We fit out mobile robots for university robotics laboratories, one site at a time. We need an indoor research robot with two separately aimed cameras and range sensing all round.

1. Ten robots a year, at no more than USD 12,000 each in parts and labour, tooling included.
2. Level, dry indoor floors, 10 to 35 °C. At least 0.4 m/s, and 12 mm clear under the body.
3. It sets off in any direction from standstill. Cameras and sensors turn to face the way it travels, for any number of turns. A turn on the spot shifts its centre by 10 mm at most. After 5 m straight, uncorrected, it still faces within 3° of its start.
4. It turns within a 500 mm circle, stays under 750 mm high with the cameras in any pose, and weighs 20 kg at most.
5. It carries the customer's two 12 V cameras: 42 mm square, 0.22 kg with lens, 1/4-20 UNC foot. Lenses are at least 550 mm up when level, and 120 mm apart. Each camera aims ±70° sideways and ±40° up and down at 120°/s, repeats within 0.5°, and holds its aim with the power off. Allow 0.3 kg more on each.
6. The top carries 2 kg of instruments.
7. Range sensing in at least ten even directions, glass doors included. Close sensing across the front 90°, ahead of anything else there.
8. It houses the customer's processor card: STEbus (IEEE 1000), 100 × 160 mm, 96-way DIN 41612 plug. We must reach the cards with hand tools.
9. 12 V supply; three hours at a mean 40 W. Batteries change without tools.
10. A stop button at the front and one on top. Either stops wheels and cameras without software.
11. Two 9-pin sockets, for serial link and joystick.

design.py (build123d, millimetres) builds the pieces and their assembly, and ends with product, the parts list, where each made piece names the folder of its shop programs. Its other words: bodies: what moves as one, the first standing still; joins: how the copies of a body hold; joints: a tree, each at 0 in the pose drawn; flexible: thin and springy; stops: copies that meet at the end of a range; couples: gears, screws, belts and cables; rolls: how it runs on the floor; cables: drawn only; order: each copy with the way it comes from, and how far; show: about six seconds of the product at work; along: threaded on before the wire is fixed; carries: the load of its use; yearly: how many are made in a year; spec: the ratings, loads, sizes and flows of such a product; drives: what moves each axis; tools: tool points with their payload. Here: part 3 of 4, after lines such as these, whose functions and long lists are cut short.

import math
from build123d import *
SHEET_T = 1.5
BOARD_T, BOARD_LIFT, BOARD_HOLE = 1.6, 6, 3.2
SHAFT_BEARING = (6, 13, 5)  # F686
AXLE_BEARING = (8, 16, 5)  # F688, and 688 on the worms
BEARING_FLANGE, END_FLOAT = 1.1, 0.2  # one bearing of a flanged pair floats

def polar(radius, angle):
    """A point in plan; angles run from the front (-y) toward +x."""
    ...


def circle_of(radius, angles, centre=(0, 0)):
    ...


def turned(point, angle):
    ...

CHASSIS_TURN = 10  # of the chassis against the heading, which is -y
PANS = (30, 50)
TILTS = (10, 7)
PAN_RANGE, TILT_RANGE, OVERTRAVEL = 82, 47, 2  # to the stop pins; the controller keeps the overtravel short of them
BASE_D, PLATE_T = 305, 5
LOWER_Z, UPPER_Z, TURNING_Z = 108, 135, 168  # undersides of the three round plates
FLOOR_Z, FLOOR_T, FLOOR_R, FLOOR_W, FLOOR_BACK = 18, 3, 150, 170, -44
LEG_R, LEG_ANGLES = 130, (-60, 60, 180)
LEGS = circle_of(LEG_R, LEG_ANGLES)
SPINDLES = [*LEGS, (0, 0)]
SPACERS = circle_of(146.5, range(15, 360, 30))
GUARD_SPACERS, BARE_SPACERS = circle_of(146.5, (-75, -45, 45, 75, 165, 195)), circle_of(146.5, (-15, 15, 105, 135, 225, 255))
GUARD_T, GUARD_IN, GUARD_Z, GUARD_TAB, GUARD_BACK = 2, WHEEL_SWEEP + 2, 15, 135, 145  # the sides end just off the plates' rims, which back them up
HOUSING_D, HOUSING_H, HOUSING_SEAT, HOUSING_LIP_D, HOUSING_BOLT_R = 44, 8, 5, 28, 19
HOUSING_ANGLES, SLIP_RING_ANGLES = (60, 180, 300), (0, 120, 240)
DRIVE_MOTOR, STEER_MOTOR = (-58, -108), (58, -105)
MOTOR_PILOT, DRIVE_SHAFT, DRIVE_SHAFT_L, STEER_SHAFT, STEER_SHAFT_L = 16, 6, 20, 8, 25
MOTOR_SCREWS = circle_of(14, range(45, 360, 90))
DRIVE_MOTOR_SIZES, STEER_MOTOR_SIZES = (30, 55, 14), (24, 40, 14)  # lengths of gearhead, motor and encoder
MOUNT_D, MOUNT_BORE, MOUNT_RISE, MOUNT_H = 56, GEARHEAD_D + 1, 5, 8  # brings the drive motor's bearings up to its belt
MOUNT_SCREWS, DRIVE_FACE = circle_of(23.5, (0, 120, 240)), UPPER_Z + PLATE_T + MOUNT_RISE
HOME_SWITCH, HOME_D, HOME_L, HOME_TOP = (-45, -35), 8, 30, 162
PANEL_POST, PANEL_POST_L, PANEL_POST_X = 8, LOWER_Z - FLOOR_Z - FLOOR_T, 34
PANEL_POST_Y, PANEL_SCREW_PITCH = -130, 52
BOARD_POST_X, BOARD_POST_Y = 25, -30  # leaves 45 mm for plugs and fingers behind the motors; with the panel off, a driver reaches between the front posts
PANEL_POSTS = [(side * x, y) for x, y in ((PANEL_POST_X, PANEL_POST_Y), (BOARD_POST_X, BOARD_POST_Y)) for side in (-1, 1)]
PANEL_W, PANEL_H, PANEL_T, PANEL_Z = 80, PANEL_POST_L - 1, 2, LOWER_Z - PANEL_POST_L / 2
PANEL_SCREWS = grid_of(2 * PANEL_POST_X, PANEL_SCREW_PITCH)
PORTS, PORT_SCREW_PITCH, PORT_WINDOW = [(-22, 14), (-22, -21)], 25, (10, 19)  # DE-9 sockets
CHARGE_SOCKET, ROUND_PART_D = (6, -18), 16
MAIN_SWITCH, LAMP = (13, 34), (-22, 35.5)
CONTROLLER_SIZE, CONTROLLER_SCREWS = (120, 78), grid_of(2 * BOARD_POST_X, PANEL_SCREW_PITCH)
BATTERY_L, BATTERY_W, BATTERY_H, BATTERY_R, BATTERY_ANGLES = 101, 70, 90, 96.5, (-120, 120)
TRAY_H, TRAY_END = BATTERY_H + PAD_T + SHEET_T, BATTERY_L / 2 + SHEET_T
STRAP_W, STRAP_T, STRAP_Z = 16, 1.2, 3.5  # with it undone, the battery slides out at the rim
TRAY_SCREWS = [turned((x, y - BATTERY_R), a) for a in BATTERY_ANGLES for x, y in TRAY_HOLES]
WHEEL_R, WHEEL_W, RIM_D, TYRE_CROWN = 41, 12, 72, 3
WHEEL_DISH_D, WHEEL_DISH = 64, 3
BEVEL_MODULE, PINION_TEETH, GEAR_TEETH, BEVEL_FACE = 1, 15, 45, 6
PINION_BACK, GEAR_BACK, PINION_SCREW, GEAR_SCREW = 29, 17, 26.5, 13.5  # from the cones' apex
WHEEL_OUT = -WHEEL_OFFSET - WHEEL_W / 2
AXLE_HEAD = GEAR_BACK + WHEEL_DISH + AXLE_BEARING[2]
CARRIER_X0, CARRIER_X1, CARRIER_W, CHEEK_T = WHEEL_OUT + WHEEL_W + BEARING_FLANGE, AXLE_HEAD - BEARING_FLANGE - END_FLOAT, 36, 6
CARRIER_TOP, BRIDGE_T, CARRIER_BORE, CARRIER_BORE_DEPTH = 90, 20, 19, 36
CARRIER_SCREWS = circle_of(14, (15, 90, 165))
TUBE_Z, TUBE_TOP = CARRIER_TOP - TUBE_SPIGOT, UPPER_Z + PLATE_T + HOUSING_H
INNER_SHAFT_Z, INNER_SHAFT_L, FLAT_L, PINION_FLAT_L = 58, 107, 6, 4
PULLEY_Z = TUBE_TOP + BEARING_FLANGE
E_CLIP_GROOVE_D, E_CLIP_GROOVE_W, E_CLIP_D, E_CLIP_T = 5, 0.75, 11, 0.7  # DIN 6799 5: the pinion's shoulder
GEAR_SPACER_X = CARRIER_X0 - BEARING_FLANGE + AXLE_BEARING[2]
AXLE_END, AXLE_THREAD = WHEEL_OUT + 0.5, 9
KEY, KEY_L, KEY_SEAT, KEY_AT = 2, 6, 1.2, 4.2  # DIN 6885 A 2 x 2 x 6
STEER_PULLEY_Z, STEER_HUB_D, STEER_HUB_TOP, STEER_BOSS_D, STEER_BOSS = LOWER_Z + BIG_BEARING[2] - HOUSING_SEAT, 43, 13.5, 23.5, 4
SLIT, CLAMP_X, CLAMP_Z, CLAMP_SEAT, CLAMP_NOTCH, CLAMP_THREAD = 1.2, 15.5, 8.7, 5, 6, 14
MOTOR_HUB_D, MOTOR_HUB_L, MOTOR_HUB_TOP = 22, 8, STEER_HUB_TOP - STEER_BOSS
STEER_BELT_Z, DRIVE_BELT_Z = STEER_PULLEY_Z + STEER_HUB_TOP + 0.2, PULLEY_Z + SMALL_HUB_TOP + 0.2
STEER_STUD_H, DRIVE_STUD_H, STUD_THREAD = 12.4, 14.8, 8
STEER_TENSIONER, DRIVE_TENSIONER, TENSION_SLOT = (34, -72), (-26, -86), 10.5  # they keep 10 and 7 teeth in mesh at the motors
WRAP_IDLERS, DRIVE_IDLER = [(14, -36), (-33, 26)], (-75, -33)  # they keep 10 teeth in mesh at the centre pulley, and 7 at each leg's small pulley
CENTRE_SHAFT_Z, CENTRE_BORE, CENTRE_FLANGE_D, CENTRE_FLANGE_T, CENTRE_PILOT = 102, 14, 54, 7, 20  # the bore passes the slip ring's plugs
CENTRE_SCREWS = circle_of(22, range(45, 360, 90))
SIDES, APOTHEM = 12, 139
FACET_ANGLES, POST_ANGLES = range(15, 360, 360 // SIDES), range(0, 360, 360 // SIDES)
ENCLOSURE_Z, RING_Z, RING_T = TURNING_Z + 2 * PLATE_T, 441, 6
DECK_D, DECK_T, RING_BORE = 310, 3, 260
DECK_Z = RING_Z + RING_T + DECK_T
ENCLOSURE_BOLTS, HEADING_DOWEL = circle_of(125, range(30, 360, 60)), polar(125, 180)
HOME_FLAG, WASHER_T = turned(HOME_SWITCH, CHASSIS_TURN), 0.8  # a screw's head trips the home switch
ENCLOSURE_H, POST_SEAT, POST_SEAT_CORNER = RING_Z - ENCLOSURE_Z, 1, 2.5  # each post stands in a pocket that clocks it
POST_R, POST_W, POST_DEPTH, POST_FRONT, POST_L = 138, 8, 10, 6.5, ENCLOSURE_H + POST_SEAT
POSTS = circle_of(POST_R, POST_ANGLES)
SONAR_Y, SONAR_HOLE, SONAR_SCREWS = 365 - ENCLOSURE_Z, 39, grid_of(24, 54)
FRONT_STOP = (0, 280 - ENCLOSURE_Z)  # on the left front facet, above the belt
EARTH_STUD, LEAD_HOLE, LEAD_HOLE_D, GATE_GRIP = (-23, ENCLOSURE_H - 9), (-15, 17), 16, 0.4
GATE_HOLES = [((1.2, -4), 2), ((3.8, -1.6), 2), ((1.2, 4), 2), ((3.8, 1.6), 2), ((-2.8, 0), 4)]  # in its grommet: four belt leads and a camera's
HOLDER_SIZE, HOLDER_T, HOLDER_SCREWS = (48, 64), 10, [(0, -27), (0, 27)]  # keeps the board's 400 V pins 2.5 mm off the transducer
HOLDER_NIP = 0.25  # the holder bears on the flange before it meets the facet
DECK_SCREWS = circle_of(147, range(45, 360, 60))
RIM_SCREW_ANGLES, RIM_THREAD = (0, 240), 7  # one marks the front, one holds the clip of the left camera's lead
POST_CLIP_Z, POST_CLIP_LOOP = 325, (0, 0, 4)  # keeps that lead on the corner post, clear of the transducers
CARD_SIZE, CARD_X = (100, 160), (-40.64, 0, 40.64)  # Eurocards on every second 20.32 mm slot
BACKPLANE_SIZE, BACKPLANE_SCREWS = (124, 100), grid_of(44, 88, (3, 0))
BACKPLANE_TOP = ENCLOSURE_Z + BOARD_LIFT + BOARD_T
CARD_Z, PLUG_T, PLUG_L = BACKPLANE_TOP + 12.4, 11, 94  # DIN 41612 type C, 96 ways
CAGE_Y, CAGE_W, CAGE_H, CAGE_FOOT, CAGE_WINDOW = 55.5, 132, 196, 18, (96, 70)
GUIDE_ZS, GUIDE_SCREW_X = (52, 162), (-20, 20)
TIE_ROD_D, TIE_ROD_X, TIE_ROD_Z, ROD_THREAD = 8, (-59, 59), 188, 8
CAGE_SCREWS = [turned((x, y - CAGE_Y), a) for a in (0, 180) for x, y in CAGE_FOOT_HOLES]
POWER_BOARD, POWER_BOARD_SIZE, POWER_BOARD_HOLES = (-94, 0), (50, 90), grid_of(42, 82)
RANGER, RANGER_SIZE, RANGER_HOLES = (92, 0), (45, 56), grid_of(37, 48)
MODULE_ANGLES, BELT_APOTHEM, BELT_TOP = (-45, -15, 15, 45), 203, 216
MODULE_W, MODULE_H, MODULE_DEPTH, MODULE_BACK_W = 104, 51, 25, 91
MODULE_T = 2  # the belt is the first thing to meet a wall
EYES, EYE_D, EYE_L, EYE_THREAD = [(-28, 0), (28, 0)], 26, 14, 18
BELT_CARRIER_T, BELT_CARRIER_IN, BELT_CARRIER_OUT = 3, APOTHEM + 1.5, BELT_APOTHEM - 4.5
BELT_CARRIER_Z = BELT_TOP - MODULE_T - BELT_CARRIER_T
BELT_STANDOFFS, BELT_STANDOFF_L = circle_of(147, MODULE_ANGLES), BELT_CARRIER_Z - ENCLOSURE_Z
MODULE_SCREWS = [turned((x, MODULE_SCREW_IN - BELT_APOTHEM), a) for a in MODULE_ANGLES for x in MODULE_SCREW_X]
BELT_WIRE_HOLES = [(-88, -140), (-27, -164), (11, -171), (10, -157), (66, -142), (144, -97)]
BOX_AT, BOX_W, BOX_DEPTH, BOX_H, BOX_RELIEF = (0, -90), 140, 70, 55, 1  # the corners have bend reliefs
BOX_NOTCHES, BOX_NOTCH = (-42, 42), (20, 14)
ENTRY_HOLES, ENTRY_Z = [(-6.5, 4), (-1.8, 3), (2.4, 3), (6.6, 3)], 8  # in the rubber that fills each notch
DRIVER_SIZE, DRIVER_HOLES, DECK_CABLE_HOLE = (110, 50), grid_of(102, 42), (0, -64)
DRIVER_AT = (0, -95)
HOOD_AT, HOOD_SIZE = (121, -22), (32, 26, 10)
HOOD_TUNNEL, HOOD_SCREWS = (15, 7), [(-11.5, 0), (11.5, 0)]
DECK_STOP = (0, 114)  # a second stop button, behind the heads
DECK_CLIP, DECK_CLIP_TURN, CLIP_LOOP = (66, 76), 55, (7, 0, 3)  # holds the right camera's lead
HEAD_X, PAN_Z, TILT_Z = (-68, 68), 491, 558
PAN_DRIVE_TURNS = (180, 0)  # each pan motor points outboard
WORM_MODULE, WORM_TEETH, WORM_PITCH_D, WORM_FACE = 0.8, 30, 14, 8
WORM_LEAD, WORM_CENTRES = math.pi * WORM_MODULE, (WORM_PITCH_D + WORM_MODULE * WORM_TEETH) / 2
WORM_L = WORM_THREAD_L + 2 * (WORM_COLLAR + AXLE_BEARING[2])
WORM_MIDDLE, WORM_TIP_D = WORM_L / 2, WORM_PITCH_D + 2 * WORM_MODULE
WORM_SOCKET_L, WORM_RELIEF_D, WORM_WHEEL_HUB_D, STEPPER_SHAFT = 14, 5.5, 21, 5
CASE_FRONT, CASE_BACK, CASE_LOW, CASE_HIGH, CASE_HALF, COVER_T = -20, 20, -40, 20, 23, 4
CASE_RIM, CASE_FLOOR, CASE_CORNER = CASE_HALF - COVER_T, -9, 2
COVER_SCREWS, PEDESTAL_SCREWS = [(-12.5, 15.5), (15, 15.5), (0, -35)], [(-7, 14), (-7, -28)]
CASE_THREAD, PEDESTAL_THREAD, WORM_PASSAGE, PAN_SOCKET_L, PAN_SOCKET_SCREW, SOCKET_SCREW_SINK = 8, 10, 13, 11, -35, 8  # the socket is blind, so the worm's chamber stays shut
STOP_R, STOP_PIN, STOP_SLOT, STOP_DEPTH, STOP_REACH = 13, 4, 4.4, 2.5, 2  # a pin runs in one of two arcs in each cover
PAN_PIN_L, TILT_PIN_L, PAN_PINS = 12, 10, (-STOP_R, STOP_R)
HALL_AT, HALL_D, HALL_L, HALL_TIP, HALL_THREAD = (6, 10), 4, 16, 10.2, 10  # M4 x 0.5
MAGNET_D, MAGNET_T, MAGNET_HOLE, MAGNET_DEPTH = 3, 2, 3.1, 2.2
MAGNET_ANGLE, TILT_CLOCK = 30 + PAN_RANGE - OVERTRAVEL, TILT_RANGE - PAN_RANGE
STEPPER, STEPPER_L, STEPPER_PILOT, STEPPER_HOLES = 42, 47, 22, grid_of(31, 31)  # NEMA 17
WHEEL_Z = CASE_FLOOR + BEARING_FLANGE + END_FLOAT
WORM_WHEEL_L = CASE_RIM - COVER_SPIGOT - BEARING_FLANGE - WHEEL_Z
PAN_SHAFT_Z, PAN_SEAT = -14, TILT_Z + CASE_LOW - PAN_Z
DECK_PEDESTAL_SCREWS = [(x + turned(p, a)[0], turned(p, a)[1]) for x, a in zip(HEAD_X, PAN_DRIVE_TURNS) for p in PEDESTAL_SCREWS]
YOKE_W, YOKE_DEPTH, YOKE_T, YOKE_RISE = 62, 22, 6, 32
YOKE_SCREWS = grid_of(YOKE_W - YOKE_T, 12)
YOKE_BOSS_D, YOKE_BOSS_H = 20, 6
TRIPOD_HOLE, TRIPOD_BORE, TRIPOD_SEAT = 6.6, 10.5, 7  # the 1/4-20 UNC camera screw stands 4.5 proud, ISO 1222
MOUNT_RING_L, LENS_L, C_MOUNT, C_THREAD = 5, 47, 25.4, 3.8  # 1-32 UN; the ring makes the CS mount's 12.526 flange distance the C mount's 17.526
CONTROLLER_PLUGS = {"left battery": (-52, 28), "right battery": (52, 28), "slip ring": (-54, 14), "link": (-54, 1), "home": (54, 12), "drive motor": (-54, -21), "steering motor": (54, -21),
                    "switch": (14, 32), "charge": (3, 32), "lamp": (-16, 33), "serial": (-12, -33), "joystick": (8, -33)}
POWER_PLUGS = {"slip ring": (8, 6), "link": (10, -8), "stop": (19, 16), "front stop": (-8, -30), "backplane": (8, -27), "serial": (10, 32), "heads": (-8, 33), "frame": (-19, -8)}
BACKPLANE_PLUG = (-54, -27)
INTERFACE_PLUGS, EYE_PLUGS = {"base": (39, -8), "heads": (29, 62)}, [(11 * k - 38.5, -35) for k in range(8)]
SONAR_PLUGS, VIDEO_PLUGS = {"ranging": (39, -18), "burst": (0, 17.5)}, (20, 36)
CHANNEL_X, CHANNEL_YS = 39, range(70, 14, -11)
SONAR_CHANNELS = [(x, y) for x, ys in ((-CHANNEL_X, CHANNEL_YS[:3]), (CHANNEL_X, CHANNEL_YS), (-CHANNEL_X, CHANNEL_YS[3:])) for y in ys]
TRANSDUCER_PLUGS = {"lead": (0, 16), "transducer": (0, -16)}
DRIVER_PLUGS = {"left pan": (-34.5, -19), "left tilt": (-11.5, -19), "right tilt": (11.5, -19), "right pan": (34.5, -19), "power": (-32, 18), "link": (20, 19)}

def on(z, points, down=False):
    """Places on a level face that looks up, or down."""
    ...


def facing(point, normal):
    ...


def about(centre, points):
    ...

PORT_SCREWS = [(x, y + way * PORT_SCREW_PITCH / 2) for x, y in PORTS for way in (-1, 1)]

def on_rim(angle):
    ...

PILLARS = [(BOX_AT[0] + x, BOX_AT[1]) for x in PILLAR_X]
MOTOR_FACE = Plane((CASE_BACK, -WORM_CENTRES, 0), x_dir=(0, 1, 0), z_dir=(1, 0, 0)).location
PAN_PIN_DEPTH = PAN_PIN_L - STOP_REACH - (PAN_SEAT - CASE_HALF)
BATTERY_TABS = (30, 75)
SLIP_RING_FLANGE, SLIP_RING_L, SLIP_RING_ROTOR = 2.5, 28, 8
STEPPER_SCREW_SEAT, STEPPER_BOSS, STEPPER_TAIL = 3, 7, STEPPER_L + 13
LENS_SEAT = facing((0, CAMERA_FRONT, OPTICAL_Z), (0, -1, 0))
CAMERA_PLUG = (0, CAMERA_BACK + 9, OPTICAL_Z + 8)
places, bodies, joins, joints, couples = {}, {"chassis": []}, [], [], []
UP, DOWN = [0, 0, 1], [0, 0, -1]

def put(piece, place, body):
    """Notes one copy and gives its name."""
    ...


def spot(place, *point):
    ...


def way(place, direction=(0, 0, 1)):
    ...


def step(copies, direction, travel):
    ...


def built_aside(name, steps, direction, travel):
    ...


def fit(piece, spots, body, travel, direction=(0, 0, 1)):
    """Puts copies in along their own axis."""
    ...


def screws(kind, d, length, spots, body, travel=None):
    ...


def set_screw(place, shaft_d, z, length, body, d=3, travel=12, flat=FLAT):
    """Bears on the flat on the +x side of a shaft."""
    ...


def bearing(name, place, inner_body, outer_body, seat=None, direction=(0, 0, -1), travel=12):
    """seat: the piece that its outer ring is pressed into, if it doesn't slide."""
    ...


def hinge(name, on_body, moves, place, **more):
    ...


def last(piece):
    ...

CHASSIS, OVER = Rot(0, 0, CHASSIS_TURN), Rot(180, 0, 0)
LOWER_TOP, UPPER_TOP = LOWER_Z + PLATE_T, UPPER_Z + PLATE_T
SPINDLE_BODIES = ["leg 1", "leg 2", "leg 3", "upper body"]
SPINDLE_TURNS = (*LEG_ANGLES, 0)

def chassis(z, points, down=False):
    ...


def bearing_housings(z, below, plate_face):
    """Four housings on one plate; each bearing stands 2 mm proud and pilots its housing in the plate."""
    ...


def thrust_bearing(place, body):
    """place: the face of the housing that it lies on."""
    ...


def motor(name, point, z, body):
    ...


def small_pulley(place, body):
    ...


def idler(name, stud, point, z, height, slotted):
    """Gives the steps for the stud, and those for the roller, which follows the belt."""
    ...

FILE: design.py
def leg(k):
    body, shaft_body, wheel_body = f"leg {k}", f"shaft {k}", f"wheel {k}"
    axis = Pos(*turned(LEGS[k - 1], CHASSIS_TURN))
    apex = axis * Pos(0, 0, WHEEL_R)
    across = apex * Rot(0, 90, 0)
    outer, axle = across * Pos(0, 0, WHEEL_OUT), across * Pos(0, 0, AXLE_END)
    hinge(f"steer {k}", "chassis", body, axis * Pos(0, 0, LOWER_Z))
    hinge(shaft_body, body, shaft_body, axis * Pos(0, 0, LOWER_Z))
    hinge(wheel_body, body, wheel_body, across)
    steps = fit("Steering tube", [axis * Pos(0, 0, TUBE_Z)], body, 10)
    for place in (axis * Pos(0, 0, TUBE_Z - BEARING_FLANGE), axis * Pos(0, 0, PULLEY_Z) * OVER):
        steps += bearing("Bearing F686", place, shaft_body, body, last("Steering tube"))[1]
    shaft = fit("Inner shaft", [axis * Pos(0, 0, INNER_SHAFT_Z)], shaft_body, 10) + fit("Shaft clip", [apex * Pos(0, 0, PINION_BACK)], shaft_body, 10, (-1, 0, 0))
    shaft += fit("Pinion sleeve", [apex * Pos(0, 0, PINION_BACK + E_CLIP_T)], shaft_body, 100)
    steps += built_aside(shaft_body, shaft, DOWN, 110)
    steps += fit("Bevel pinion", [apex], shaft_body, 20, (0, 0, -1)) + set_screw(apex, SHAFT_BEARING[0], PINION_SCREW, 3, shaft_body)
    steps += fit("Wheel carrier", [apex], body, 45, (0, 0, -1))
    steps += screws("cap", 3, 25, [axis * p for p in on(CARRIER_TOP - BRIDGE_T, CARRIER_SCREWS, True)], body, 60)
    steps += step(put("Bevel gear", across, wheel_body), DOWN, 50)
    far, pressed = bearing("Bearing F688", across * Pos(0, 0, AXLE_HEAD) * OVER, wheel_body, body, direction=(0, 0, 1), travel=50)
    loaded = fit("Axle", [axle], wheel_body, 10) + pressed + fit("Wheel spacer", [across * Pos(0, 0, GEAR_BACK)], wheel_body, 45, (0, 0, -1))
    steps += built_aside(f"axle {k}", loaded, way(across), 50) + fit("Gear spacer", [across * Pos(0, 0, GEAR_SPACER_X)], wheel_body, 30, (0, 0, -1))
    near, pressed = bearing("Bearing F688", across * Pos(0, 0, CARRIER_X0 - BEARING_FLANGE), wheel_body, body, travel=20)
    joins.extend([rings[0], last("Axle"), "press"] for rings in (far, near))
    steps += pressed + set_screw(across, AXLE_BEARING[0], GEAR_SCREW, 6, wheel_body, travel=25)
    steps += fit("Wheel spacer", [outer * Pos(0, 0, WHEEL_W - WHEEL_DISH)], wheel_body, 15, (0, 0, -1))
    steps += fit("Key", [axle * Pos(AXLE_BEARING[0] / 2 - KEY_SEAT, 0, KEY_AT) * Rot(0, 90, 0)], wheel_body, 8)
    tyred = fit("Wheel", [outer], wheel_body, 10) + fit("Tyre", [outer * Pos(0, 0, WHEEL_W / 2)], wheel_body, 15)
    joins.append([last("Tyre"), last("Wheel"), "glue"])
    steps += built_aside(wheel_body, tyred, way(outer, (0, 0, -1)), 20)
    steps += fit("Wheel washer", [outer * OVER], wheel_body, 5) + screws("button", 3, 8, [outer * OVER * Pos(0, 0, 1)], wheel_body)
    joins.append([last("Button screw M3x8"), last("Axle"), "glue"])  # thread-locker
    steps += thrust_bearing(axis * Pos(0, 0, LOWER_Z - HOUSING_H) * OVER, body)
    return built_aside(body, steps, DOWN, 80)


def steering_pulley(k):
    place = CHASSIS * Pos(*SPINDLES[k], STEER_PULLEY_Z) * Rot(0, 0, SPINDLE_TURNS[k] + 180)
    body = SPINDLE_BODIES[k]
    return fit("Steering pulley", [place], body, 60), screws("cap", 3, 12, [place * facing((CLAMP_X, CLAMP_SEAT, CLAMP_Z), (0, 1, 0))], body, 26)


def panel_posts(points):
    return fit("Panel post", chassis(FLOOR_Z + FLOOR_T, points), "chassis", 10, (0, 0, -1)) + screws("sunk", 4, 12, chassis(LOWER_TOP, points), "chassis")


def mounted(piece, place, screw_points, body, path=((0, 0, 15),)):
    """A board on nylon spacers; place is the face that they stand on, and path the board's way out."""
    return (fit("Board spacer", [place * Pos(p) for p in screw_points], body, 8) + [{"put": [put(piece, place * Pos(0, 0, BOARD_LIFT), body)], "path": [way(place, move) for move in path]}]
            + screws("button", 3, 12, [place * Pos(*p, BOARD_LIFT + BOARD_T) for p in screw_points], body))


# ---------------------------------------------------------------- the base
idlers = {}
hinge("steer", "chassis", "upper body", Pos(0, 0, UPPER_Z))
order = fit("Lower plate", [CHASSIS * Pos(0, 0, LOWER_Z)], "chassis", 10) + bearing_housings(LOWER_Z, True, LOWER_TOP)
order += fit("Base grommet", chassis(LOWER_Z, [HOME_SWITCH]), "chassis", 10) + fit("Plate spacer", chassis(LOWER_TOP, SPACERS), "chassis", 10) + screws("sunk", 4, 12, chassis(LOWER_Z, SPACERS, True), "chassis")
steering_idlers = [idler(f"steering idler {k + 1}", "Steering idler stud", p, LOWER_TOP, STEER_STUD_H, k == 0) for k, p in enumerate([STEER_TENSIONER, *WRAP_IDLERS])]
order += [s for stud, _ in steering_idlers for s in stud]
order += motor("Steering motor", STEER_MOTOR, LOWER_Z, "steering rotor") + screws("sunk", 3, 10, chassis(LOWER_TOP, about(STEER_MOTOR, MOTOR_SCREWS)), "chassis")
MOTOR_PULLEY = CHASSIS * Pos(*STEER_MOTOR, STEER_PULLEY_Z + STEER_BOSS)
order += fit("Steering motor pulley", [MOTOR_PULLEY], "steering rotor", 25) + set_screw(MOTOR_PULLEY, STEER_SHAFT, MOTOR_HUB_L / 2, 6, "steering rotor", d=4, travel=20)

PANEL = CHASSIS * Pos(0, PANEL_POST_Y - PANEL_POST / 2, PANEL_Z) * Rot(90, 0, 0)
CONTROLLER_POSTS = CHASSIS * Pos(0, BOARD_POST_Y - PANEL_POST / 2, PANEL_Z) * Rot(90, 0, 0)
order += panel_posts(PANEL_POSTS) + leg(1) + leg(2) + leg(3)
steering_pulleys = [steering_pulley(k) for k in range(4)]
order += [s for pulley, _ in steering_pulleys for s in pulley] + fit("Steering belt", [CHASSIS * Pos(0, 0, STEER_BELT_Z)], "chassis", 50)
order += [s for _, roller in steering_idlers for s in roller] + [s for _, clamp in steering_pulleys[:3] for s in clamp]

upper = fit("Upper plate", [CHASSIS * Pos(0, 0, UPPER_Z)], "chassis", 10) + bearing_housings(UPPER_TOP, False, UPPER_Z)
upper += bearing("Bearing F6801", CHASSIS * Pos(*STEER_MOTOR, UPPER_Z - BEARING_FLANGE), "steering rotor", "chassis", "Upper plate-1")[1]
drive_idlers = [idler(f"drive idler {k + 1}", "Drive idler stud", p, UPPER_TOP, DRIVE_STUD_H, k == 0) for k, p in enumerate([DRIVE_TENSIONER, DRIVE_IDLER])]
drive = fit("Motor mount", chassis(UPPER_TOP, [DRIVE_MOTOR]), "chassis", 10) + motor("Drive motor", DRIVE_MOTOR, DRIVE_FACE, "drive rotor")
drive += screws("sunk", 3, 8, chassis(UPPER_TOP + MOUNT_H, about(DRIVE_MOTOR, MOTOR_SCREWS)), "chassis")
upper += [s for stud, _ in drive_idlers for s in stud] + built_aside("drive motor", drive, UP, 110) + screws("sunk", 3, 10, chassis(UPPER_Z, about(DRIVE_MOTOR, MOUNT_SCREWS), True), "chassis")
upper += fit("Home switch", [CHASSIS * Pos(*HOME_SWITCH, HOME_TOP - HOME_L)], "chassis", 32, (0, 0, -1)) + fit("Home switch nut", chassis(UPPER_TOP, [HOME_SWITCH]), "chassis", 28)
order += built_aside("upper plate", upper, UP, 130) + screws("button", 4, 12, chassis(UPPER_TOP, BARE_SPACERS), "chassis")
order += fit("Wheel guard", [CHASSIS * Pos(0, 0, UPPER_TOP) * Rot(0, 0, a) for a in LEG_ANGLES], "chassis", 135)
order += screws("button", 4, 12, chassis(UPPER_TOP + GUARD_T, GUARD_SPACERS), "chassis")
for k, centre in enumerate(LEGS):
    order += small_pulley(Pos(*turned(centre, CHASSIS_TURN), PULLEY_Z), f"shaft {k + 1}")
order += small_pulley(CHASSIS * Pos(*DRIVE_MOTOR, PULLEY_Z), "drive rotor") + fit("Drive belt", [CHASSIS * Pos(0, 0, DRIVE_BELT_Z)], "chassis", 20)
order += [s for _, roller in drive_idlers for s in roller]
order += thrust_bearing(Pos(0, 0, TUBE_TOP), "upper body") + fit("Centre shaft", [Pos(0, 0, CENTRE_SHAFT_Z)], "upper body", 70) + steering_pulleys[3][1]
joins += [[f"Steering pulley-{k}", spindle, "clamp"] for k, spindle in enumerate(["Steering tube-1", "Steering tube-2", "Steering tube-3", "Centre shaft-1"], 1)]

SLIP_RING = CHASSIS * Pos(0, 0, LOWER_Z - HOUSING_H)
capsule = step([put("Slip ring", SLIP_RING, "chassis"), put("Slip ring rotor", SLIP_RING * Pos(0, 0, -20), "upper body")], UP, 10)
order += built_aside("slip ring", capsule + fit("Rotor sleeve", [Pos(0, 0, CENTRE_SHAFT_Z + 1)], "upper body", 12), DOWN, 20)
order += screws("button", 3, 6, [SLIP_RING * p for p in on(-SLIP_RING_FLANGE, circle_of(HOUSING_BOLT_R, SLIP_RING_ANGLES), True)], "chassis")
joins += [["Rotor sleeve-1", held, "press"] for held in ("Slip ring rotor-1", "Centre shaft-1")]  # the rubber drives the rotor and takes up its misalignment
order += mounted("Controller board", CONTROLLER_POSTS, CONTROLLER_SCREWS, "chassis", ((0, 0, 2), (0, -110, 0)))

PANEL_FACE = PANEL * Pos(0, 0, PANEL_T)
panel = fit("Panel", [PANEL], "chassis", 10) + fit("Serial port", [PANEL * Pos(p) for p in PORTS], "chassis", 10, (0, 0, -1))
panel += screws("button", 3, 6, [PANEL_FACE * Pos(p) for p in PORT_SCREWS], "chassis")
panel += fit("Charging socket", [PANEL_FACE * Pos(CHARGE_SOCKET)], "chassis", 20)
panel += fit("Panel nut", [PANEL * Pos(CHARGE_SOCKET) * OVER], "chassis", 30)
panel += fit("Main switch", [PANEL * Pos(MAIN_SWITCH)], "chassis", 22, (0, 0, -1)) + fit("Switch nut", [PANEL_FACE * Pos(MAIN_SWITCH)], "chassis", 20)
panel += fit("Power lamp", [PANEL * Pos(*LAMP, -1)], "chassis", 12, (0, 0, -1))
joins.append(["Power lamp-1", "Panel-1", "glue"])
order += built_aside("panel", panel, way(PANEL), 50) + screws("button", 3, 8, [PANEL_FACE * Pos(p) for p in PANEL_SCREWS], "chassis")
order += fit("Floor plate", [CHASSIS * Pos(0, 0, FLOOR_Z)], "chassis", 25, (0, 0, -1)) + screws("button", 4, 10, chassis(FLOOR_Z, PANEL_POSTS, True), "chassis")

TRAYS = [CHASSIS * Rot(0, 0, a) * Pos(0, -BATTERY_R, LOWER_Z - TRAY_H) for a in BATTERY_ANGLES]
order += fit("Battery bracket", TRAYS, "chassis", 110, (0, 0, -1)) + fit("Mirrored bracket", TRAYS, "chassis", 110, (0, 0, -1))
order += screws("button", 4, 6, chassis(LOWER_Z - SHEET_T, TRAY_SCREWS, True), "chassis")
for tray in TRAYS:
    padded = fit("Battery", [tray * Pos(0, 0, SHEET_T)], "chassis", 10) + fit("Battery pad", [tray * Pos(0, 0, SHEET_T + BATTERY_H)], "chassis", 5)
    order += built_aside(last("Battery"), padded, way(tray, (0, -1, 0)), 115) + [{"put": [put("Battery strap", tray * Pos(0, 0, STRAP_Z), "chassis")], "in_place": "tied"}]
    joins += [[last("Battery pad"), last("Battery"), "glue"], [last("Battery strap"), last("Battery"), "tie"]]

# ---------------------------------------------------------------- the upper body
BODY = "upper body"
plate = fit("Turning plate", [Pos(0, 0, TURNING_Z)], BODY, 10) + fit("Heading dowel", on(TURNING_Z, [HEADING_DOWEL]), BODY, 12)
plate += fit("Washer M4", on(TURNING_Z, [HOME_FLAG], True), BODY, 5) + screws("cap", 4, 5, on(TURNING_Z - WASHER_T, [HOME_FLAG], True), BODY)
joins.append(["Heading dowel-1", "Turning plate-1", "press"])
order += built_aside("turning plate", plate, UP, 20) + screws("sunk", 4, 12, on(TURNING_Z + PLATE_T, CENTRE_SCREWS), BODY)
frame = fit("Enclosure floor", [Pos(0, 0, TURNING_Z + PLATE_T)], BODY, 10) + fit("Post", [Rot(0, 0, a) * Pos(0, -POST_R, ENCLOSURE_Z - POST_SEAT) for a in POST_ANGLES], BODY, 10)
frame += screws("sunk", 4, 12, on(TURNING_Z + PLATE_T, POSTS, True), BODY)
frame += fit("Belt standoff", on(ENCLOSURE_Z, BELT_STANDOFFS), BODY, 10) + screws("sunk", 3, 10, on(TURNING_Z + PLATE_T, BELT_STANDOFFS, True), BODY)
order += built_aside("enclosure frame", frame, UP, 20) + screws("cap", 5, 10, on(ENCLOSURE_Z, ENCLOSURE_BOLTS), BODY)

RANGING = Pos(*RANGER, ENCLOSURE_Z)
order += mounted("Power board", Pos(*POWER_BOARD, ENCLOSURE_Z), POWER_BOARD_HOLES, BODY) + mounted("Ranging module", RANGING, RANGER_HOLES, BODY)
order += mounted("Backplane", Pos(0, 0, ENCLOSURE_Z), BACKPLANE_SCREWS, BODY)
SOCKET_X = [x + (BOARD_T + PLUG_T) / 2 for x in CARD_X]
bare = order[-2]["put"]
order[-2:-1] = built_aside("backplane", step(bare, UP, 10) + fit("Card socket", on(BACKPLANE_TOP, [(x, 0) for x in SOCKET_X]), BODY, 10), UP, 15)
joins += [[f"Card socket-{k}", "Backplane-1", "solder"] for k in (1, 2, 3)]
for angle in (0, 180):
    side = Rot(0, 0, angle) * Pos(0, -CAGE_Y, ENCLOSURE_Z)
    wall = fit("Cage side", [side], BODY, 10) + fit("Card guide", [side * Pos(0, 0, z) * Rot(-90, 0, 0) for z in GUIDE_ZS], BODY, 10)
    wall += screws("button", 3, 8, [side * Pos(x, -SHEET_T, z) * Rot(90, 0, 0) for z in GUIDE_ZS for x in GUIDE_SCREW_X], BODY)
    order += built_aside(last("Cage side"), wall, UP, 270)
order += screws("button", 4, 6, on(ENCLOSURE_Z + SHEET_T, CAGE_SCREWS), BODY)
order += step([put("Tie rod", Pos(x, CAGE_Y, ENCLOSURE_Z + TIE_ROD_Z) * Rot(90, 0, 0), BODY) for x in TIE_ROD_X], UP, 20)
for angle in (0, 180):
    order += screws("button", 3, 8, [Rot(0, 0, angle) * Pos(x, -CAGE_Y - SHEET_T, ENCLOSURE_Z + TIE_ROD_Z) * Rot(90, 0, 0) for x in TIE_ROD_X], BODY)
PROCESSOR, SONAR_CARD, INTERFACE = [Plane((x - BOARD_T / 2, 0, CARD_Z + CARD_SIZE[1] / 2), x_dir=(0, 1, 0), z_dir=(1, 0, 0)).location for x in CARD_X]
order += step(put("Processor card", PROCESSOR, BODY), UP, 200)
joins.append(["Processor card-1", "Card socket-1", "press"])  # each card is held by the springs of its 96 contacts
for k, (piece, card) in enumerate((("Sonar card", SONAR_CARD), ("Interface card", INTERFACE))):
    order += built_aside(piece, fit(piece, [card], BODY, 10) + fit("Card plug", [card], BODY, 15), UP, 200)
    joins += [[last("Card plug"), last(piece), "solder"], [last("Card plug"), f"Card socket-{k + 2}", "press"]]

FACETS = [Rot(0, 0, a) * Pos(0, SHEET_T - APOTHEM, ENCLOSURE_Z) * Rot(90, 0, 0) for a in FACET_ANGLES]
SONAR_BOARDS = [facet * Pos(0, SONAR_Y, -HOLDER_T - HOLDER_NIP) * Rot(0, 180, 0) for facet in FACETS]
for angle, facet, back in zip(FACET_ANGLES, FACETS, SONAR_BOARDS):
    sonar, left = facet * Pos(0, SONAR_Y, 0), angle == FACET_ANGLES[-1]
    if left or angle == FACET_ANGLES[0]:
        stud = facet * Pos(EARTH_STUD[0] * (-1 if left else 1), EARTH_STUD[1], 0)
        front = "Stop facet" if left else "Front facet"
        steps = fit(front, [facet * Pos(0, 0, SHEET_T) * Rot(0, 180, 0) if left else facet], BODY, 10)
        steps += fit("Gate grommet", [facet * Pos(LEAD_HOLE[0] * (-1 if left else 1), LEAD_HOLE[1], 0)], BODY, 6)
        joins.append([last("Gate grommet"), last(front), "press"])  # its groove grips the hole's edge
        steps += screws("button", 3, 6, [stud * Pos(0, 0, SHEET_T)], BODY) + fit("Nut M3", [stud * OVER], BODY, 8)
        if left:
            steps += fit("Stop button", [facet * Pos(*FRONT_STOP, SHEET_T)], BODY, 32) + fit("Panel nut", [facet * Pos(*FRONT_STOP, 0) * OVER], BODY, 30)
    else:
        steps = fit("Facet", [facet], BODY, 10)
    steps += fit("Transducer", [sonar], BODY, 8, (0, 0, -1)) + fit("Sonar holder", [sonar * Pos(0, 0, -HOLDER_NIP)], BODY, 12, (0, 0, -1))
    steps += screws("button", 3, 8, [sonar * Pos(*p, SHEET_T) for p in SONAR_SCREWS], BODY)
    steps += fit("Transducer board", [back], BODY, 8) + screws("button", 3, 8, [back * Pos(*p, BOARD_T) for p in HOLDER_SCREWS], BODY)
    order += built_aside(f"facet at {angle}", steps, UP, 270)
order += fit("Top ring", [Pos(0, 0, RING_Z)], BODY, 10) + screws("sunk", 4, 12, on(RING_Z + RING_T, POSTS), BODY)
FRONT_MARK, RIM_CLIP = (Pos(0, 0, RING_Z) * on_rim(a) for a in RIM_SCREW_ANGLES)
order += screws("button", 3, 6, [FRONT_MARK], BODY) + fit("Cable clip", [RIM_CLIP], BODY, 8) + screws("button", 3, 8, [RIM_CLIP * Pos(0, 0, 2)], BODY)
POST_CLIP = Rot(0, 0, RIM_SCREW_ANGLES[1]) * Pos(0, -POST_R - POST_FRONT, POST_CLIP_Z) * Rot(90, 0, 0)
order += fit("Post clip", [POST_CLIP], BODY, 8)
joins.append(["Post clip-1", f"Post-{POST_ANGLES.index(RIM_SCREW_ANGLES[1]) + 1}", "glue"])

order += [{"put": [put("Belt carrier", Pos(0, 0, BELT_CARRIER_Z), BODY)], "path": [[0, 0, 5], [0, -120, 0]]}]
order += screws("button", 3, 8, on(BELT_CARRIER_Z + BELT_CARRIER_T, BELT_STANDOFFS), BODY) + fit("Belt grommet", on(BELT_CARRIER_Z, BELT_WIRE_HOLES), BODY, 8)
MODULES = [Rot(0, 0, a) * Pos(0, -BELT_APOTHEM, BELT_TOP - MODULE_H / 2) * Rot(90, 0, 0) for a in MODULE_ANGLES]
for module in MODULES:
    steps = fit("Belt module", [module], BODY, 10) + fit("Infrared head", [module * Pos(p) for p in EYES], BODY, 32)
    steps += fit("Ring nut", [module * Pos(*p, -MODULE_T) * OVER for p in EYES], BODY, 30)
    order += built_aside(last("Belt module"), steps, way(module), 40)
order += screws("button", 3, 5, on(BELT_TOP, MODULE_SCREWS), BODY)

# ---------------------------------------------------------------- the heads and the deck
def worm_drive(name, case, angle, fixed, shaft_piece, shaft_z, flat_turn=0):
    """One worm drive, with its wheel turned by angle in the case; flat_turn says which set screw meets the flat. Gives its steps."""
    moving, rotor = name + " link", name + " rotor"
    wheel, shaft = case * Rot(0, 0, angle), case * Rot(0, 0, angle + flat_turn)
    face = case * MOTOR_FACE * OVER
    spindle = face * Rot(0, 0, WORM_TEETH * angle)
    worm = spindle * Pos(0, 0, CASE_BACK - WORM_MIDDLE)
    hinge(rotor, fixed, rotor, face)
    steps = fit("Gear case", [case], fixed, 10)
    steps += bearing("Bearing F688", case * Pos(0, 0, CASE_FLOOR + BEARING_FLANGE) * OVER, moving, fixed, last("Gear case"), travel=35)[1]
    steps += bearing("Bearing 688", worm, rotor, fixed, direction=(0, 0, 1), travel=40)[1]
    core = fit("Gear cover", [case * Pos(0, 0, CASE_RIM)], fixed, 10)
    core += bearing("Bearing F688", case * Pos(0, 0, WHEEL_Z + WORM_WHEEL_L), moving, fixed, last("Gear cover"))[1] + fit(shaft_piece, [shaft * Pos(0, 0, shaft_z)], moving, 60)
    marked = fit("Worm wheel", [wheel * Pos(0, 0, WHEEL_Z)], moving, 10)
    marked += fit("Home magnet", [wheel * Rot(0, 0, MAGNET_ANGLE) * facing((WORM_WHEEL_HUB_D / 2 - MAGNET_DEPTH, 0, HALL_AT[1]), (1, 0, 0))], moving, 5)
    joins.append([last("Home magnet"), last("Worm wheel"), "glue"])
    core += built_aside(last("Worm wheel"), marked, way(case, (0, 0, -1)), 50)
    core += set_screw(shaft, AXLE_BEARING[0], HALL_AT[1], 6, moving) + set_screw(shaft * Rot(0, 0, 180), AXLE_BEARING[0], HALL_AT[1], 6, moving, flat=0)
    steps += built_aside(name + " wheel", core, way(case), 55) + screws("sunk", 3, 10, [case * p for p in on(CASE_HALF, COVER_SCREWS)], fixed)
    steps += [{**fit("Worm", [worm], rotor, 36)[0], "lead": WORM_LEAD, "at": spot(face, 0, 0, 0)}]
    steps += bearing("Bearing 688", worm * Pos(0, 0, WORM_L - AXLE_BEARING[2]), rotor, fixed, direction=(0, 0, 1), travel=15)[1]
    steps += fit("Worm plug", [face * Pos(0, 0, CASE_BACK + WORM_MIDDLE)], fixed, 10)
    steps += step([put("Stepper", face, fixed), put("Stepper shaft", spindle, rotor)], way(face, (0, 0, -1)), 30)
    steps += screws("cap", 3, 50, [face * p for p in on(STEPPER_SCREW_SEAT - STEPPER_L, STEPPER_HOLES, True)], fixed)
    steps += fit("Hall switch", [case * facing((HALL_TIP, *HALL_AT), (1, 0, 0))], fixed, 14)
    steps += fit("Hall switch nut", [case * Plane((CASE_BACK, *HALL_AT), x_dir=(0, 0, 1), z_dir=(1, 0, 0)).location], fixed, 6)
    couples.append({"follows": rotor, "drive": name, "ratio": WORM_TEETH, "between": [last("Worm"), last("Worm wheel")]})
    head_drives.append({"joint": name, "by": [last("Stepper"), last("Stepper shaft")], "rated": 1.5, "peak": 3, "speed": 150, "brake": False})
    return steps


def stop_pin(piece, place, body, holder, joint, cover, limit, angle):
    """A pin that is pressed into holder and runs in the cover's arc."""
    steps = fit(piece, [place], body, 12)
    joins.append([last(piece), holder, "press"])
    stops.extend({"joint": joint, "at": end * limit - angle, "between": [last(piece), cover]} for end in (-1, 1))
    return steps


def camera_head(side, x, case_turn, pan, tilt):
    pan_name, tilt_name = f"{side} pan", f"{side} tilt"
    pan_link, tilt_link = pan_name + " link", tilt_name + " link"
    pan_case = Pos(x, 0, PAN_Z) * Rot(0, 0, case_turn)
    panned = Pos(x, 0, TILT_Z) * Rot(0, 0, pan)
    tilt_case = panned * Plane(origin=(0, 0, 0), x_dir=(0, 1, 0), z_dir=(1, 0, 0)).location
    yoke = panned * Rot(tilt, 0, 0)
    camera = yoke * Pos(0, 0, YOKE_RISE + YOKE_T + YOKE_BOSS_H)
    hinge(pan_name, BODY, pan_link, pan_case, range=[-PAN_RANGE - pan, PAN_RANGE - pan])
    hinge(tilt_name, pan_link, tilt_link, tilt_case, range=[-TILT_RANGE - tilt, TILT_RANGE - tilt])
    steps = worm_drive(pan_name, pan_case, pan, BODY, "Pan shaft", PAN_SHAFT_Z, 180 - case_turn)
    pan_cover = last("Gear cover")
    top = worm_drive(tilt_name, tilt_case, tilt + TILT_CLOCK, pan_link, "Tilt shaft", -YOKE_W / 2)
    pin = facing((PAN_PINS[case_turn > 0], CASE_LOW + PAN_PIN_DEPTH, 0), (0, -1, 0))
    top += stop_pin("Pan stop pin", tilt_case * pin, pan_link, last("Gear case"), pan_name, pan_cover, PAN_RANGE, pan)
    for end in (-1, 1):
        arm = tilt_case * Rot(0, 0, tilt) * Pos(0, 0, end * (YOKE_W - YOKE_T) / 2)
        top += fit("Yoke leg", [arm], tilt_link, 10, (0, 0, end)) + set_screw(arm * Rot(0, 0, TILT_CLOCK), AXLE_BEARING[0], 0, 6, tilt_link)
    top += stop_pin("Tilt stop pin", arm * Pos(0, STOP_R, YOKE_T / 2 - TILT_PIN_L), tilt_link, last("Yoke leg"), tilt_name, last("Gear cover"), TILT_RANGE, tilt)
    seat = camera * LENS_SEAT
    eye = fit("Camera", [camera], tilt_link, 10) + fit("Mount ring", [seat], tilt_link, 8) + fit("Lens", [seat * Pos(0, 0, MOUNT_RING_L)], tilt_link, 8)
    eye += fit("Yoke bar", [yoke * Pos(0, 0, YOKE_RISE)], tilt_link, 10, (0, 0, -1)) + fit("Camera screw", [yoke * Pos(0, 0, YOKE_RISE + TRIPOD_SEAT) * OVER], tilt_link, 20)
    top += built_aside(side + " camera", eye, way(yoke), 15) + screws("button", 3, 12, [yoke * p for p in on(YOKE_RISE + YOKE_T, YOKE_SCREWS)], tilt_link)
    steps += built_aside(side + " tilt drive", top, UP, 20) + set_screw(panned * Rot(0, 0, 180), AXLE_BEARING[0], PAN_SOCKET_SCREW, 10, pan_link, d=4, travel=22)
    heads[side] = {"pan": pan_case, "tilt": tilt_case, "camera": camera}
    return fit("Pedestal", [pan_case * Pos(0, 0, DECK_Z - PAN_Z)], BODY, 10) + built_aside(side + " head", steps, UP, 20)


heads, head_drives, stops = {}, [], []
DRIVER, BOX = Pos(*DRIVER_AT, DECK_Z), Pos(*BOX_AT, DECK_Z)
CLIP, ENTRY_Y = Pos(*DECK_CLIP, DECK_Z) * Rot(0, 0, DECK_CLIP_TURN), BOX_AT[1] + (BOX_DEPTH - SHEET_T) / 2
deck = fit("Deck", [Pos(0, 0, DECK_Z - DECK_T)], BODY, 10) + fit("Deck grommet", on(DECK_Z - DECK_T, [DECK_CABLE_HOLE]), BODY, 8)
deck += fit("Hood grommet", [Pos(*HOOD_AT, DECK_Z - DECK_T) * Rot(0, 0, 90)], BODY, 8) + mounted("Driver board", DRIVER, DRIVER_HOLES, BODY)
deck += fit("Cable clip", [CLIP], BODY, 8) + screws("button", 3, 5, [CLIP * Pos(0, 0, 2)], BODY)
deck += fit("Deck stop button", on(DECK_Z, [DECK_STOP]), BODY, 32) + fit("Panel nut", on(DECK_Z - DECK_T, [DECK_STOP], True), BODY, 30)
deck += fit("Box pillar", on(DECK_Z, PILLARS), BODY, 10) + fit("Cable hood", on(DECK_Z, [HOOD_AT]), BODY, 10)
deck += screws("button", 3, 8, on(DECK_Z - DECK_T, PILLARS, True), BODY) + screws("sunk", 3, 8, on(DECK_Z - DECK_T, about(HOOD_AT, HOOD_SCREWS), True), BODY)
deck += fit("Cable entry", on(DECK_Z, [(x, ENTRY_Y) for x in BOX_NOTCHES]), BODY, 10) + fit("Deck box", [BOX], BODY, 60) + screws("button", 3, 8, on(DECK_Z + BOX_H, PILLARS), BODY)
for head in zip(("left", "right"), HEAD_X, PAN_DRIVE_TURNS, PANS, TILTS):
    deck += camera_head(*head)
deck += screws("cap", 4, 30, on(DECK_Z - DECK_T, DECK_PEDESTAL_SCREWS, True), BODY)
order += built_aside("deck", deck, UP, 20) + screws("button", 4, 8, on(DECK_Z, DECK_SCREWS), BODY)

# ---------------------------------------------------------------- what follows what
STEERING_BELT, DRIVE_BELT = {"belt": "Steering belt-1"}, {"belt": "Drive belt-1"}
BEVEL_RATIO = GEAR_TEETH / PINION_TEETH
couples += [{"follows": f"steer {k}", "drive": "steer", "between": [f"Steering pulley-{k}", "Steering pulley-4"], **STEERING_BELT} for k in (1, 2, 3)]
couples += [{"follows": "steering rotor", "drive": "steer", "between": ["Steering motor pulley-1", "Steering pulley-4"], **STEERING_BELT}]
couples += [{"follows": name, "drive": "steer", "between": [roller, "Steering pulley-4"], "crossed": True, **STEERING_BELT} for name, roller in idlers.items() if "steering" in name]
couples += [{"follows": "shaft 1", "drive": "wheel 1", "ratio": -BEVEL_RATIO, "between": ["Bevel pinion-1", "Bevel gear-1"]}]
couples += [{"follows": name, "drive": "shaft 1", "between": [f"Small pulley-{k}", "Small pulley-1"], **DRIVE_BELT} for k, name in enumerate(("shaft 2", "shaft 3", "drive rotor"), 2)]
couples += [{"follows": name, "drive": "shaft 1", "between": [roller, "Small pulley-1"], "crossed": True, **DRIVE_BELT} for name, roller in idlers.items() if "drive" in name]
couples += [{"follows": f"wheel {k}", "drive": f"shaft {k}", "ratio": -1 / BEVEL_RATIO, "between": [f"Bevel gear-{k}", f"Bevel pinion-{k}"]} for k in (2, 3)]

# ---------------------------------------------------------------- wiring
# Rails
#   12 V battery: two 12.8 V, 6 Ah lithium iron phosphate batteries in parallel, each behind its own 10 A fuse on the controller board. The charging socket feeds them through a diode,
#   so its pins are dead. The processor reads their voltage, and drops the motor relay at 10.8 V.
#   12 V motors, 8 A peak: from the battery fuses through a soft-start MOSFET and the controller's 10 A relay, then a 5 A fuse for the drive and a 2 A fuse for the steering.
#   Main switch, both stop buttons and a transistor of the processor's are in series with the relay's coil and the MOSFET's gate, so either of the two cuts the rail, and the
#   processor reads the rail to find a stuck one. The relay's rest contact puts 15 ohm across it, which brakes the loaded robot at 0.8 m/s2 from full speed.
#   12 V switched, 3.3 A: through a 5 A fuse and the 6 A main switch, for everything else.
#   5 V base, 0.3 A: converter on the controller board, for its processor and both encoders.
#   12 V upper body, 2.9 A: through two sets of three slip ring ways to the power board and its 4 A resetting fuse; feeds cameras, infrared heads and steppers.
#   5 V cards, 2 A, and 6 V sonar, 0.2 A with 2.5 A pulses from a capacitor: converters on the power board, by way of the backplane.
# Loads
#   Drive and steering motor, 6 A and 2 A peak, with their encoders: one MOSFET bridge with a current shunt and its amplifier each on the controller board, one lead each (2 x 0.75 and 4 x 0.14 mm2).
#   Home switch, lamp, serial and joystick ports: controller board, each with its own lead.
#   Both stop buttons: power board, which joins them in series, and from where one slip ring way takes their 12 V down to the relay.
#   Four steppers, set to 1.1 A a phase, and their Hall switches: one DRV8825 each on the driver board. Step, direction and enable come from the interface
#   card. The stop buttons' own contacts reach their reset pins through the power board, so they cut them without any processor.
#   Twelve transducers, 400 V bursts on 600 V plugs: 500 V reed relays on the sonar card join one at a time to the ranging module.
#   Eight infrared heads: interface card, a plug each. The three cards share an STEbus (IEEE 1000).
#   Two cameras: power and video in one lead each, to the processor card's frame grabber. There are no holding brakes and no fans.
#   The front facets' studs earth the enclosure to the power board's 0 V, against static.
GREY_LEAD, DARK_LEAD, PALE_LEAD, RED_LEAD = "grey plastic", "#3a3b3d plastic", "#a9aaab plastic", "red plastic"
CORES = (-1, DARK_LEAD), (1, RED_LEAD)  # the two wires of a pair
PLUG_Z = BOARD_T + 5
CONTROLLER, POWER, DRIVER_TOP = (places[name][0] for name in ("Controller board", "Power board", "Driver board"))
cables = []


def at(place, *point):
    return Vector(spot(place, *point))


def lead(d, finish, *points):
    """A lead that hangs in a smooth curve through (body, point); between two points under 7 mm apart, a clip or grommet holds it straight."""
    line = [Vector(p) for _, p in points]
    ways = [((b - p).normalized() if b != p else Vector()) + ((p - a).normalized() if a != p else Vector()) for a, p, b in zip(line[:1] + line, line, line[1:] + line[-1:])]
    for k, (a, b) in enumerate(zip(line, line[1:])):
        if (b - a).length < 7:
            ways[k] = ways[k + 1] = b - a
    cables.append({"d": d, "finish": finish, "through": [[body, [round(v, 2) for v in p], [round(v, 4) for v in w.normalized()]] for (body, _), p, w in zip(points, line, ways)]})


def loom(d, finish, body, *corners):
    """A lead that is dressed in straight runs, with bends of 3.3 diameters."""
    line = [Vector(p) for p in corners]
    through = [(line[0], (line[1] - line[0]).normalized())]
    for a, p, b in zip(line, line[1:], line[2:]):
        into, onward = (p - a).normalized(), (b - p).normalized()
        back = min(3.3 * d * math.tan(math.radians(into.get_angle(onward)) / 2), (p - through[-1][0]).length - 0.2, (b - p).length - 0.5)
        through += [(p - into * back, into), (p + onward * back, onward)]
    through.append((line[-1], (line[-1] - line[-2]).normalized()))
    cables.append({"d": d, "finish": finish, "through": [[body, [round(v, 2) for v in p], [round(v, 4) for v in w]] for p, w in through]})


def into(place, plug, rise=10):
    """The last two corners of a lead that comes down on a plug."""
    return at(place, *plug, PLUG_Z + rise), at(place, *plug, PLUG_Z)


def base_loom(d, finish, plug, *corners, rise=10):
    loom(d, finish, "chassis", *[at(CHASSIS, *p) for p in corners], *into(CONTROLLER, CONTROLLER_PLUGS[plug], rise))


def behind_panel(point, depth):
    return point[0], PANEL_POST_Y - PANEL_POST / 2 + depth, PANEL_Z + point[1]


for side, angle, plug in zip((-1, 1), BATTERY_ANGLES, ("left battery", "right battery")):
    for k, (tab, finish) in enumerate(zip(BATTERY_TABS, (DARK_LEAD, RED_LEAD))):
        z, tip = LOWER_Z - TRAY_H + SHEET_T + tab, BATTERY_R - BATTERY_L / 2 - 5
        base_loom(2.2, finish, plug, (*polar(tip, angle), z), (*polar(tip - 14, angle), z), (side * 30, -14, z), (side * 66, -28, 90 + 4 * k), (side * 69, -68, 90 + 4 * k), rise=22)
for d, plug, y, z in ((3, "slip ring", 2, 78), (2.5, "link", -2, 66)):
    base_loom(d, GREY_LEAD, plug, (0, y, 72), (0, y, 54 - y), (-40, y - 16, 54 - y), (-64, -28, z), (-66, -50, z), (-62, -70, z), rise=34)
base_loom(2.5, DARK_LEAD, "home", (*HOME_SWITCH, HOME_TOP - HOME_L), (*HOME_SWITCH, 94), (-34, -19, 84), (0, -17, 84), (40, -22, 84), (65, -32, 84), (71, -66, 84), rise=20)
for side, motor_at, plug, sizes, face in ((-1, DRIVE_MOTOR, "drive motor", DRIVE_MOTOR_SIZES, DRIVE_FACE), (1, STEER_MOTOR, "steering motor", STEER_MOTOR_SIZES, LOWER_Z)):
    z = face - sum(sizes) + 7
    base_loom(4.5, GREY_LEAD, plug, (motor_at[0] - side * 15, motor_at[1], z), (side * 22, motor_at[1], z), (side * 22, -72, 44), rise=25)
base_loom(3, RED_LEAD, "switch", behind_panel(MAIN_SWITCH, 14), behind_panel(MAIN_SWITCH, 28), rise=16)
base_loom(3, RED_LEAD, "charge", behind_panel(CHARGE_SOCKET, 14), behind_panel(CHARGE_SOCKET, 40), rise=22)
for x, finish in CORES:
    loom(1, finish, "chassis", *[at(CHASSIS * Pos(x, 0), *behind_panel(LAMP, depth)) for depth in (4, 24)], *into(CONTROLLER * Pos(x, 0), CONTROLLER_PLUGS["lamp"]))
for port, plug in zip(PORTS, ("serial", "joystick")):
    base_loom(2.5, GREY_LEAD, plug, behind_panel(port, 9), behind_panel(port, 24), rise=14)

for d, plug, y in ((3, "slip ring", 2), (2.5, "link", -2)):
    loom(d, GREY_LEAD, BODY, (0, y, 112), (0, y, 180.5), (-67, y, 180.5), (-67, 6 * y, 216), *into(POWER, POWER_PLUGS[plug], 25))
loom(2, RED_LEAD, BODY, (*DECK_STOP, DECK_Z - 28), (*DECK_STOP, 408), (-62, 76, 404), (-75, 62, 300), *into(POWER, POWER_PLUGS["stop"], 50))
loom(2, RED_LEAD, BODY, at(FACETS[-1], *FRONT_STOP, SHEET_T - 28), at(FACETS[-1], *FRONT_STOP, SHEET_T - 39), (-96, -74, 262), *into(POWER, POWER_PLUGS["front stop"], 25))
loom(3.5, RED_LEAD, BODY, *into(POWER, POWER_PLUGS["backplane"], 20)[::-1], *into(Pos(0, 0, ENCLOSURE_Z + BOARD_LIFT), BACKPLANE_PLUG, 20))
loom(2, GREY_LEAD, BODY, *into(POWER, POWER_PLUGS["serial"], 30)[::-1], (-76, 80, 228), (70, 80, 228), *into(INTERFACE, INTERFACE_PLUGS["base"], 24))
for d, plug, x, z, rise in ((3, "ranging", 4, 260, 16), (2, "burst", -4, 278, 24)):
    loom(d, GREY_LEAD, BODY, at(RANGING, x, 22, 15.6), (RANGER[0] + x, 22, z), (76, 72, z), (rise + 6, 72, z), *into(SONAR_CARD, SONAR_PLUGS[plug], rise))
loom(3, RED_LEAD, BODY, *into(POWER, POWER_PLUGS["heads"], 30)[::-1], (-80, -66, 300), (-60, -66, 420), (-6, -64, 425), (-6, -64, 486), *into(DRIVER_TOP, DRIVER_PLUGS["power"], 24))
loom(1.2, GREY_LEAD, BODY, *into(INTERFACE, INTERFACE_PLUGS["heads"], 8)[::-1], (54, 24, 404), (5, -64, 425), (5, -64, 480), *into(DRIVER_TOP, DRIVER_PLUGS["link"], 18))
for k, (back, plug) in enumerate(zip(SONAR_BOARDS, SONAR_CHANNELS)):
    for x, finish in CORES:
        loom(0.8, finish, BODY, at(back, x, 0, 6 - HOLDER_T), at(back, x, 0, PLUG_Z + 4), *into(back * Pos(x, 0), TRANSDUCER_PLUGS["transducer"], 4))
        card = SONAR_CARD * Pos(x, 0)
        turn_in = at(card, *plug, 18 + 3.4 * CHANNEL_YS.index(plug[1]))
        loom(1.2, finish, BODY, *into(back * Pos(x, 0), TRANSDUCER_PLUGS["lead"], 16)[::-1], (turn_in.X, turn_in.Y, 382 + 2.5 * (k % 6) + 0.6 * x), turn_in, at(card, *plug, PLUG_Z))

RIGHT_STUD, LEFT_STUD = places["Nut M3"]
loom(1.5, "green plastic", BODY, at(RIGHT_STUD, 0, 0, 4.5), at(RIGHT_STUD, 0, 0, 14), at(LEFT_STUD, -1, 0, 14), at(LEFT_STUD, -1, 0, 4.5))
loom(1.5, "green plastic", BODY, at(LEFT_STUD, 1, 0, 4.5), at(LEFT_STUD, 1, 0, 30), (-84, -60, 415), (-104, -20, 300), *into(POWER, POWER_PLUGS["frame"], 30))

# Three of the belt's leads have slack that stands up through the carrier.
RIGHT_GATE, LEFT_GATE = places["Gate grommet"]
SLACK = {1: [(-88, -140, 203), (-88, -140, 225), (-68, -152, 227), (-48, -160, 232), (-27, -164, 219), (-27, -164, 201)],
         4: [(14, -172, 203), (7, -168, 227), (32, -165, 238), (23, -160, 254), (10, -157, 236), (10, -157, 201)],
         7: [(144, -97, 203), (144, -97, 222), (111, -120, 222), (82, -130, 232), (66, -142, 226), (66, -142, 201)]}
for k, (module, eye) in enumerate((m, e) for m in MODULES for e in EYES):
    side = -1 if k < 4 else 1
    gate = (LEFT_GATE if k < 4 else RIGHT_GATE) * Pos(GATE_HOLES[k % 4][0])
    rear, mouth = at(module, *eye, -28), at(gate, 0, 0, 18)
    bearing_of = math.degrees(math.atan2(rear.X, -rear.Y))
    run = SLACK.get(k, [(*polar(160, a), mouth.Z) for a in range(side * 42, side * 20, -side * 20) if abs(a) < abs(bearing_of) - 8])
    loom(2, PALE_LEAD, BODY, rear, at(module, *eye, -38), *run, mouth, at(gate, 0, 0, -22), (62, -92, 200 + 2.5 * k), (80, -60, 215 + 2.5 * k),
         *into(INTERFACE, EYE_PLUGS[k], 26))

left, right = heads["left"], heads["right"]
GATE = LEFT_GATE * Pos(GATE_HOLES[4][0])


def through_clip(clip, way_in, loop=CLIP_LOOP):
    return [at(clip, loop[0], way_in * y, loop[2]) for y in (-3, 3)]


lead(4, DARK_LEAD, ("left tilt link", at(left["camera"], *CAMERA_PLUG)), ("left tilt link", at(left["camera"], 0, CAMERA_PLUG[1] + 10, CAMERA_PLUG[2] - 1)),
     *[(BODY, p) for p in [(-97, 52, 634), (-103, 86, 614), (-109, 112, 566), (-119, 104, 508), *through_clip(RIM_CLIP, -1), (-136, 74, 390), *through_clip(POST_CLIP, -1, POST_CLIP_LOOP), (-140, 55, 290), (-153, 25, 268), (-157, -4, 254), (-154, -32, 240), (-136, -74, 203),
                           (-104, -116, 190), (-70, -142, 188), (-42, -160, 192), at(GATE, 0, 0, 4), at(GATE, 0, 0, -2), at(GATE, 0, 0, -20), (-22, -92, 225), (-24, -76, 320), (-28, -50, 392),
                           (-33, -10, 400), at(PROCESSOR, VIDEO_PLUGS[0], 100, 7.6), at(PROCESSOR, VIDEO_PLUGS[0], 79, 7.6)]])
HOOD = Pos(*HOOD_AT, DECK_Z)
lead(4, DARK_LEAD, ("right tilt link", at(right["camera"], *CAMERA_PLUG)), ("right tilt link", at(right["camera"], 0, CAMERA_PLUG[1] + 15, CAMERA_PLUG[2] + 1)),
     *[(BODY, p) for p in [(20, 34, 637), (2, 46, 624), (-22, 64, 603), (-50, 92, 560), (-46, 104, 496), (-18, 96, 464), (24, 96, 455), *through_clip(CLIP, -1), (110, 44, 454), at(HOOD, 0, 26, 4), at(HOOD, 0, 9.5, 4),
                           at(HOOD, 0, 0.5, 0.3), at(HOOD, 0, -3.2, -8.7), (112, -22, 422), (80, -6, 412), (10, 24, 418), (-28, 32, 402), at(PROCESSOR, VIDEO_PLUGS[1], 100, 7.6), at(PROCESSOR, VIDEO_PLUGS[1], 79, 7.6)]])


def to_driver(side, plug, hole):
    """From behind the deck box, through a hole of its cable entry, to a plug of the driver board."""
    x, z, (px, py) = side * BOX_NOTCHES[1] + ENTRY_HOLES[hole][0], DECK_Z + ENTRY_Z, DRIVER_PLUGS[plug]
    return [(BODY, p) for p in [(x, -52, z), (x, -58, z), (x, -72, 468), ((x + px) / 2, -92, 490), at(DRIVER_TOP, px, py, PLUG_Z + 14), at(DRIVER_TOP, px, py, PLUG_Z)]]


def on_head(body, place, *points):
    return [(body, at(place, *p)) for p in points]


MOTOR_TAIL, HALL_END = CASE_BACK + STEPPER_L - 5, (HALL_TIP + HALL_L, *HALL_AT)
PAN_HALL, TILT_HALL = (HALL_END, (34, 9, 9)), (HALL_END, (36, 5.5, 14), (45, 2, 26), (47, -24, 28))
# The tilt drives' leads have their slack for the pan in loops behind the deck box and the heads
lead(4, "#8f9092 plastic", *on_head("left pan link", left["tilt"], (MOTOR_TAIL, -9, -21), (MOTOR_TAIL - 3, -8, -32), (40, -6, -43)),
     *[(BODY, p) for p in [(-101, -16, 555), (-78, -42, 542), (-62, -46, 520), (-52, -34, 505), (-37, -8, 493), (-33, -7, 477), (-37, -24, 463)]], *to_driver(-1, "left tilt", 0))
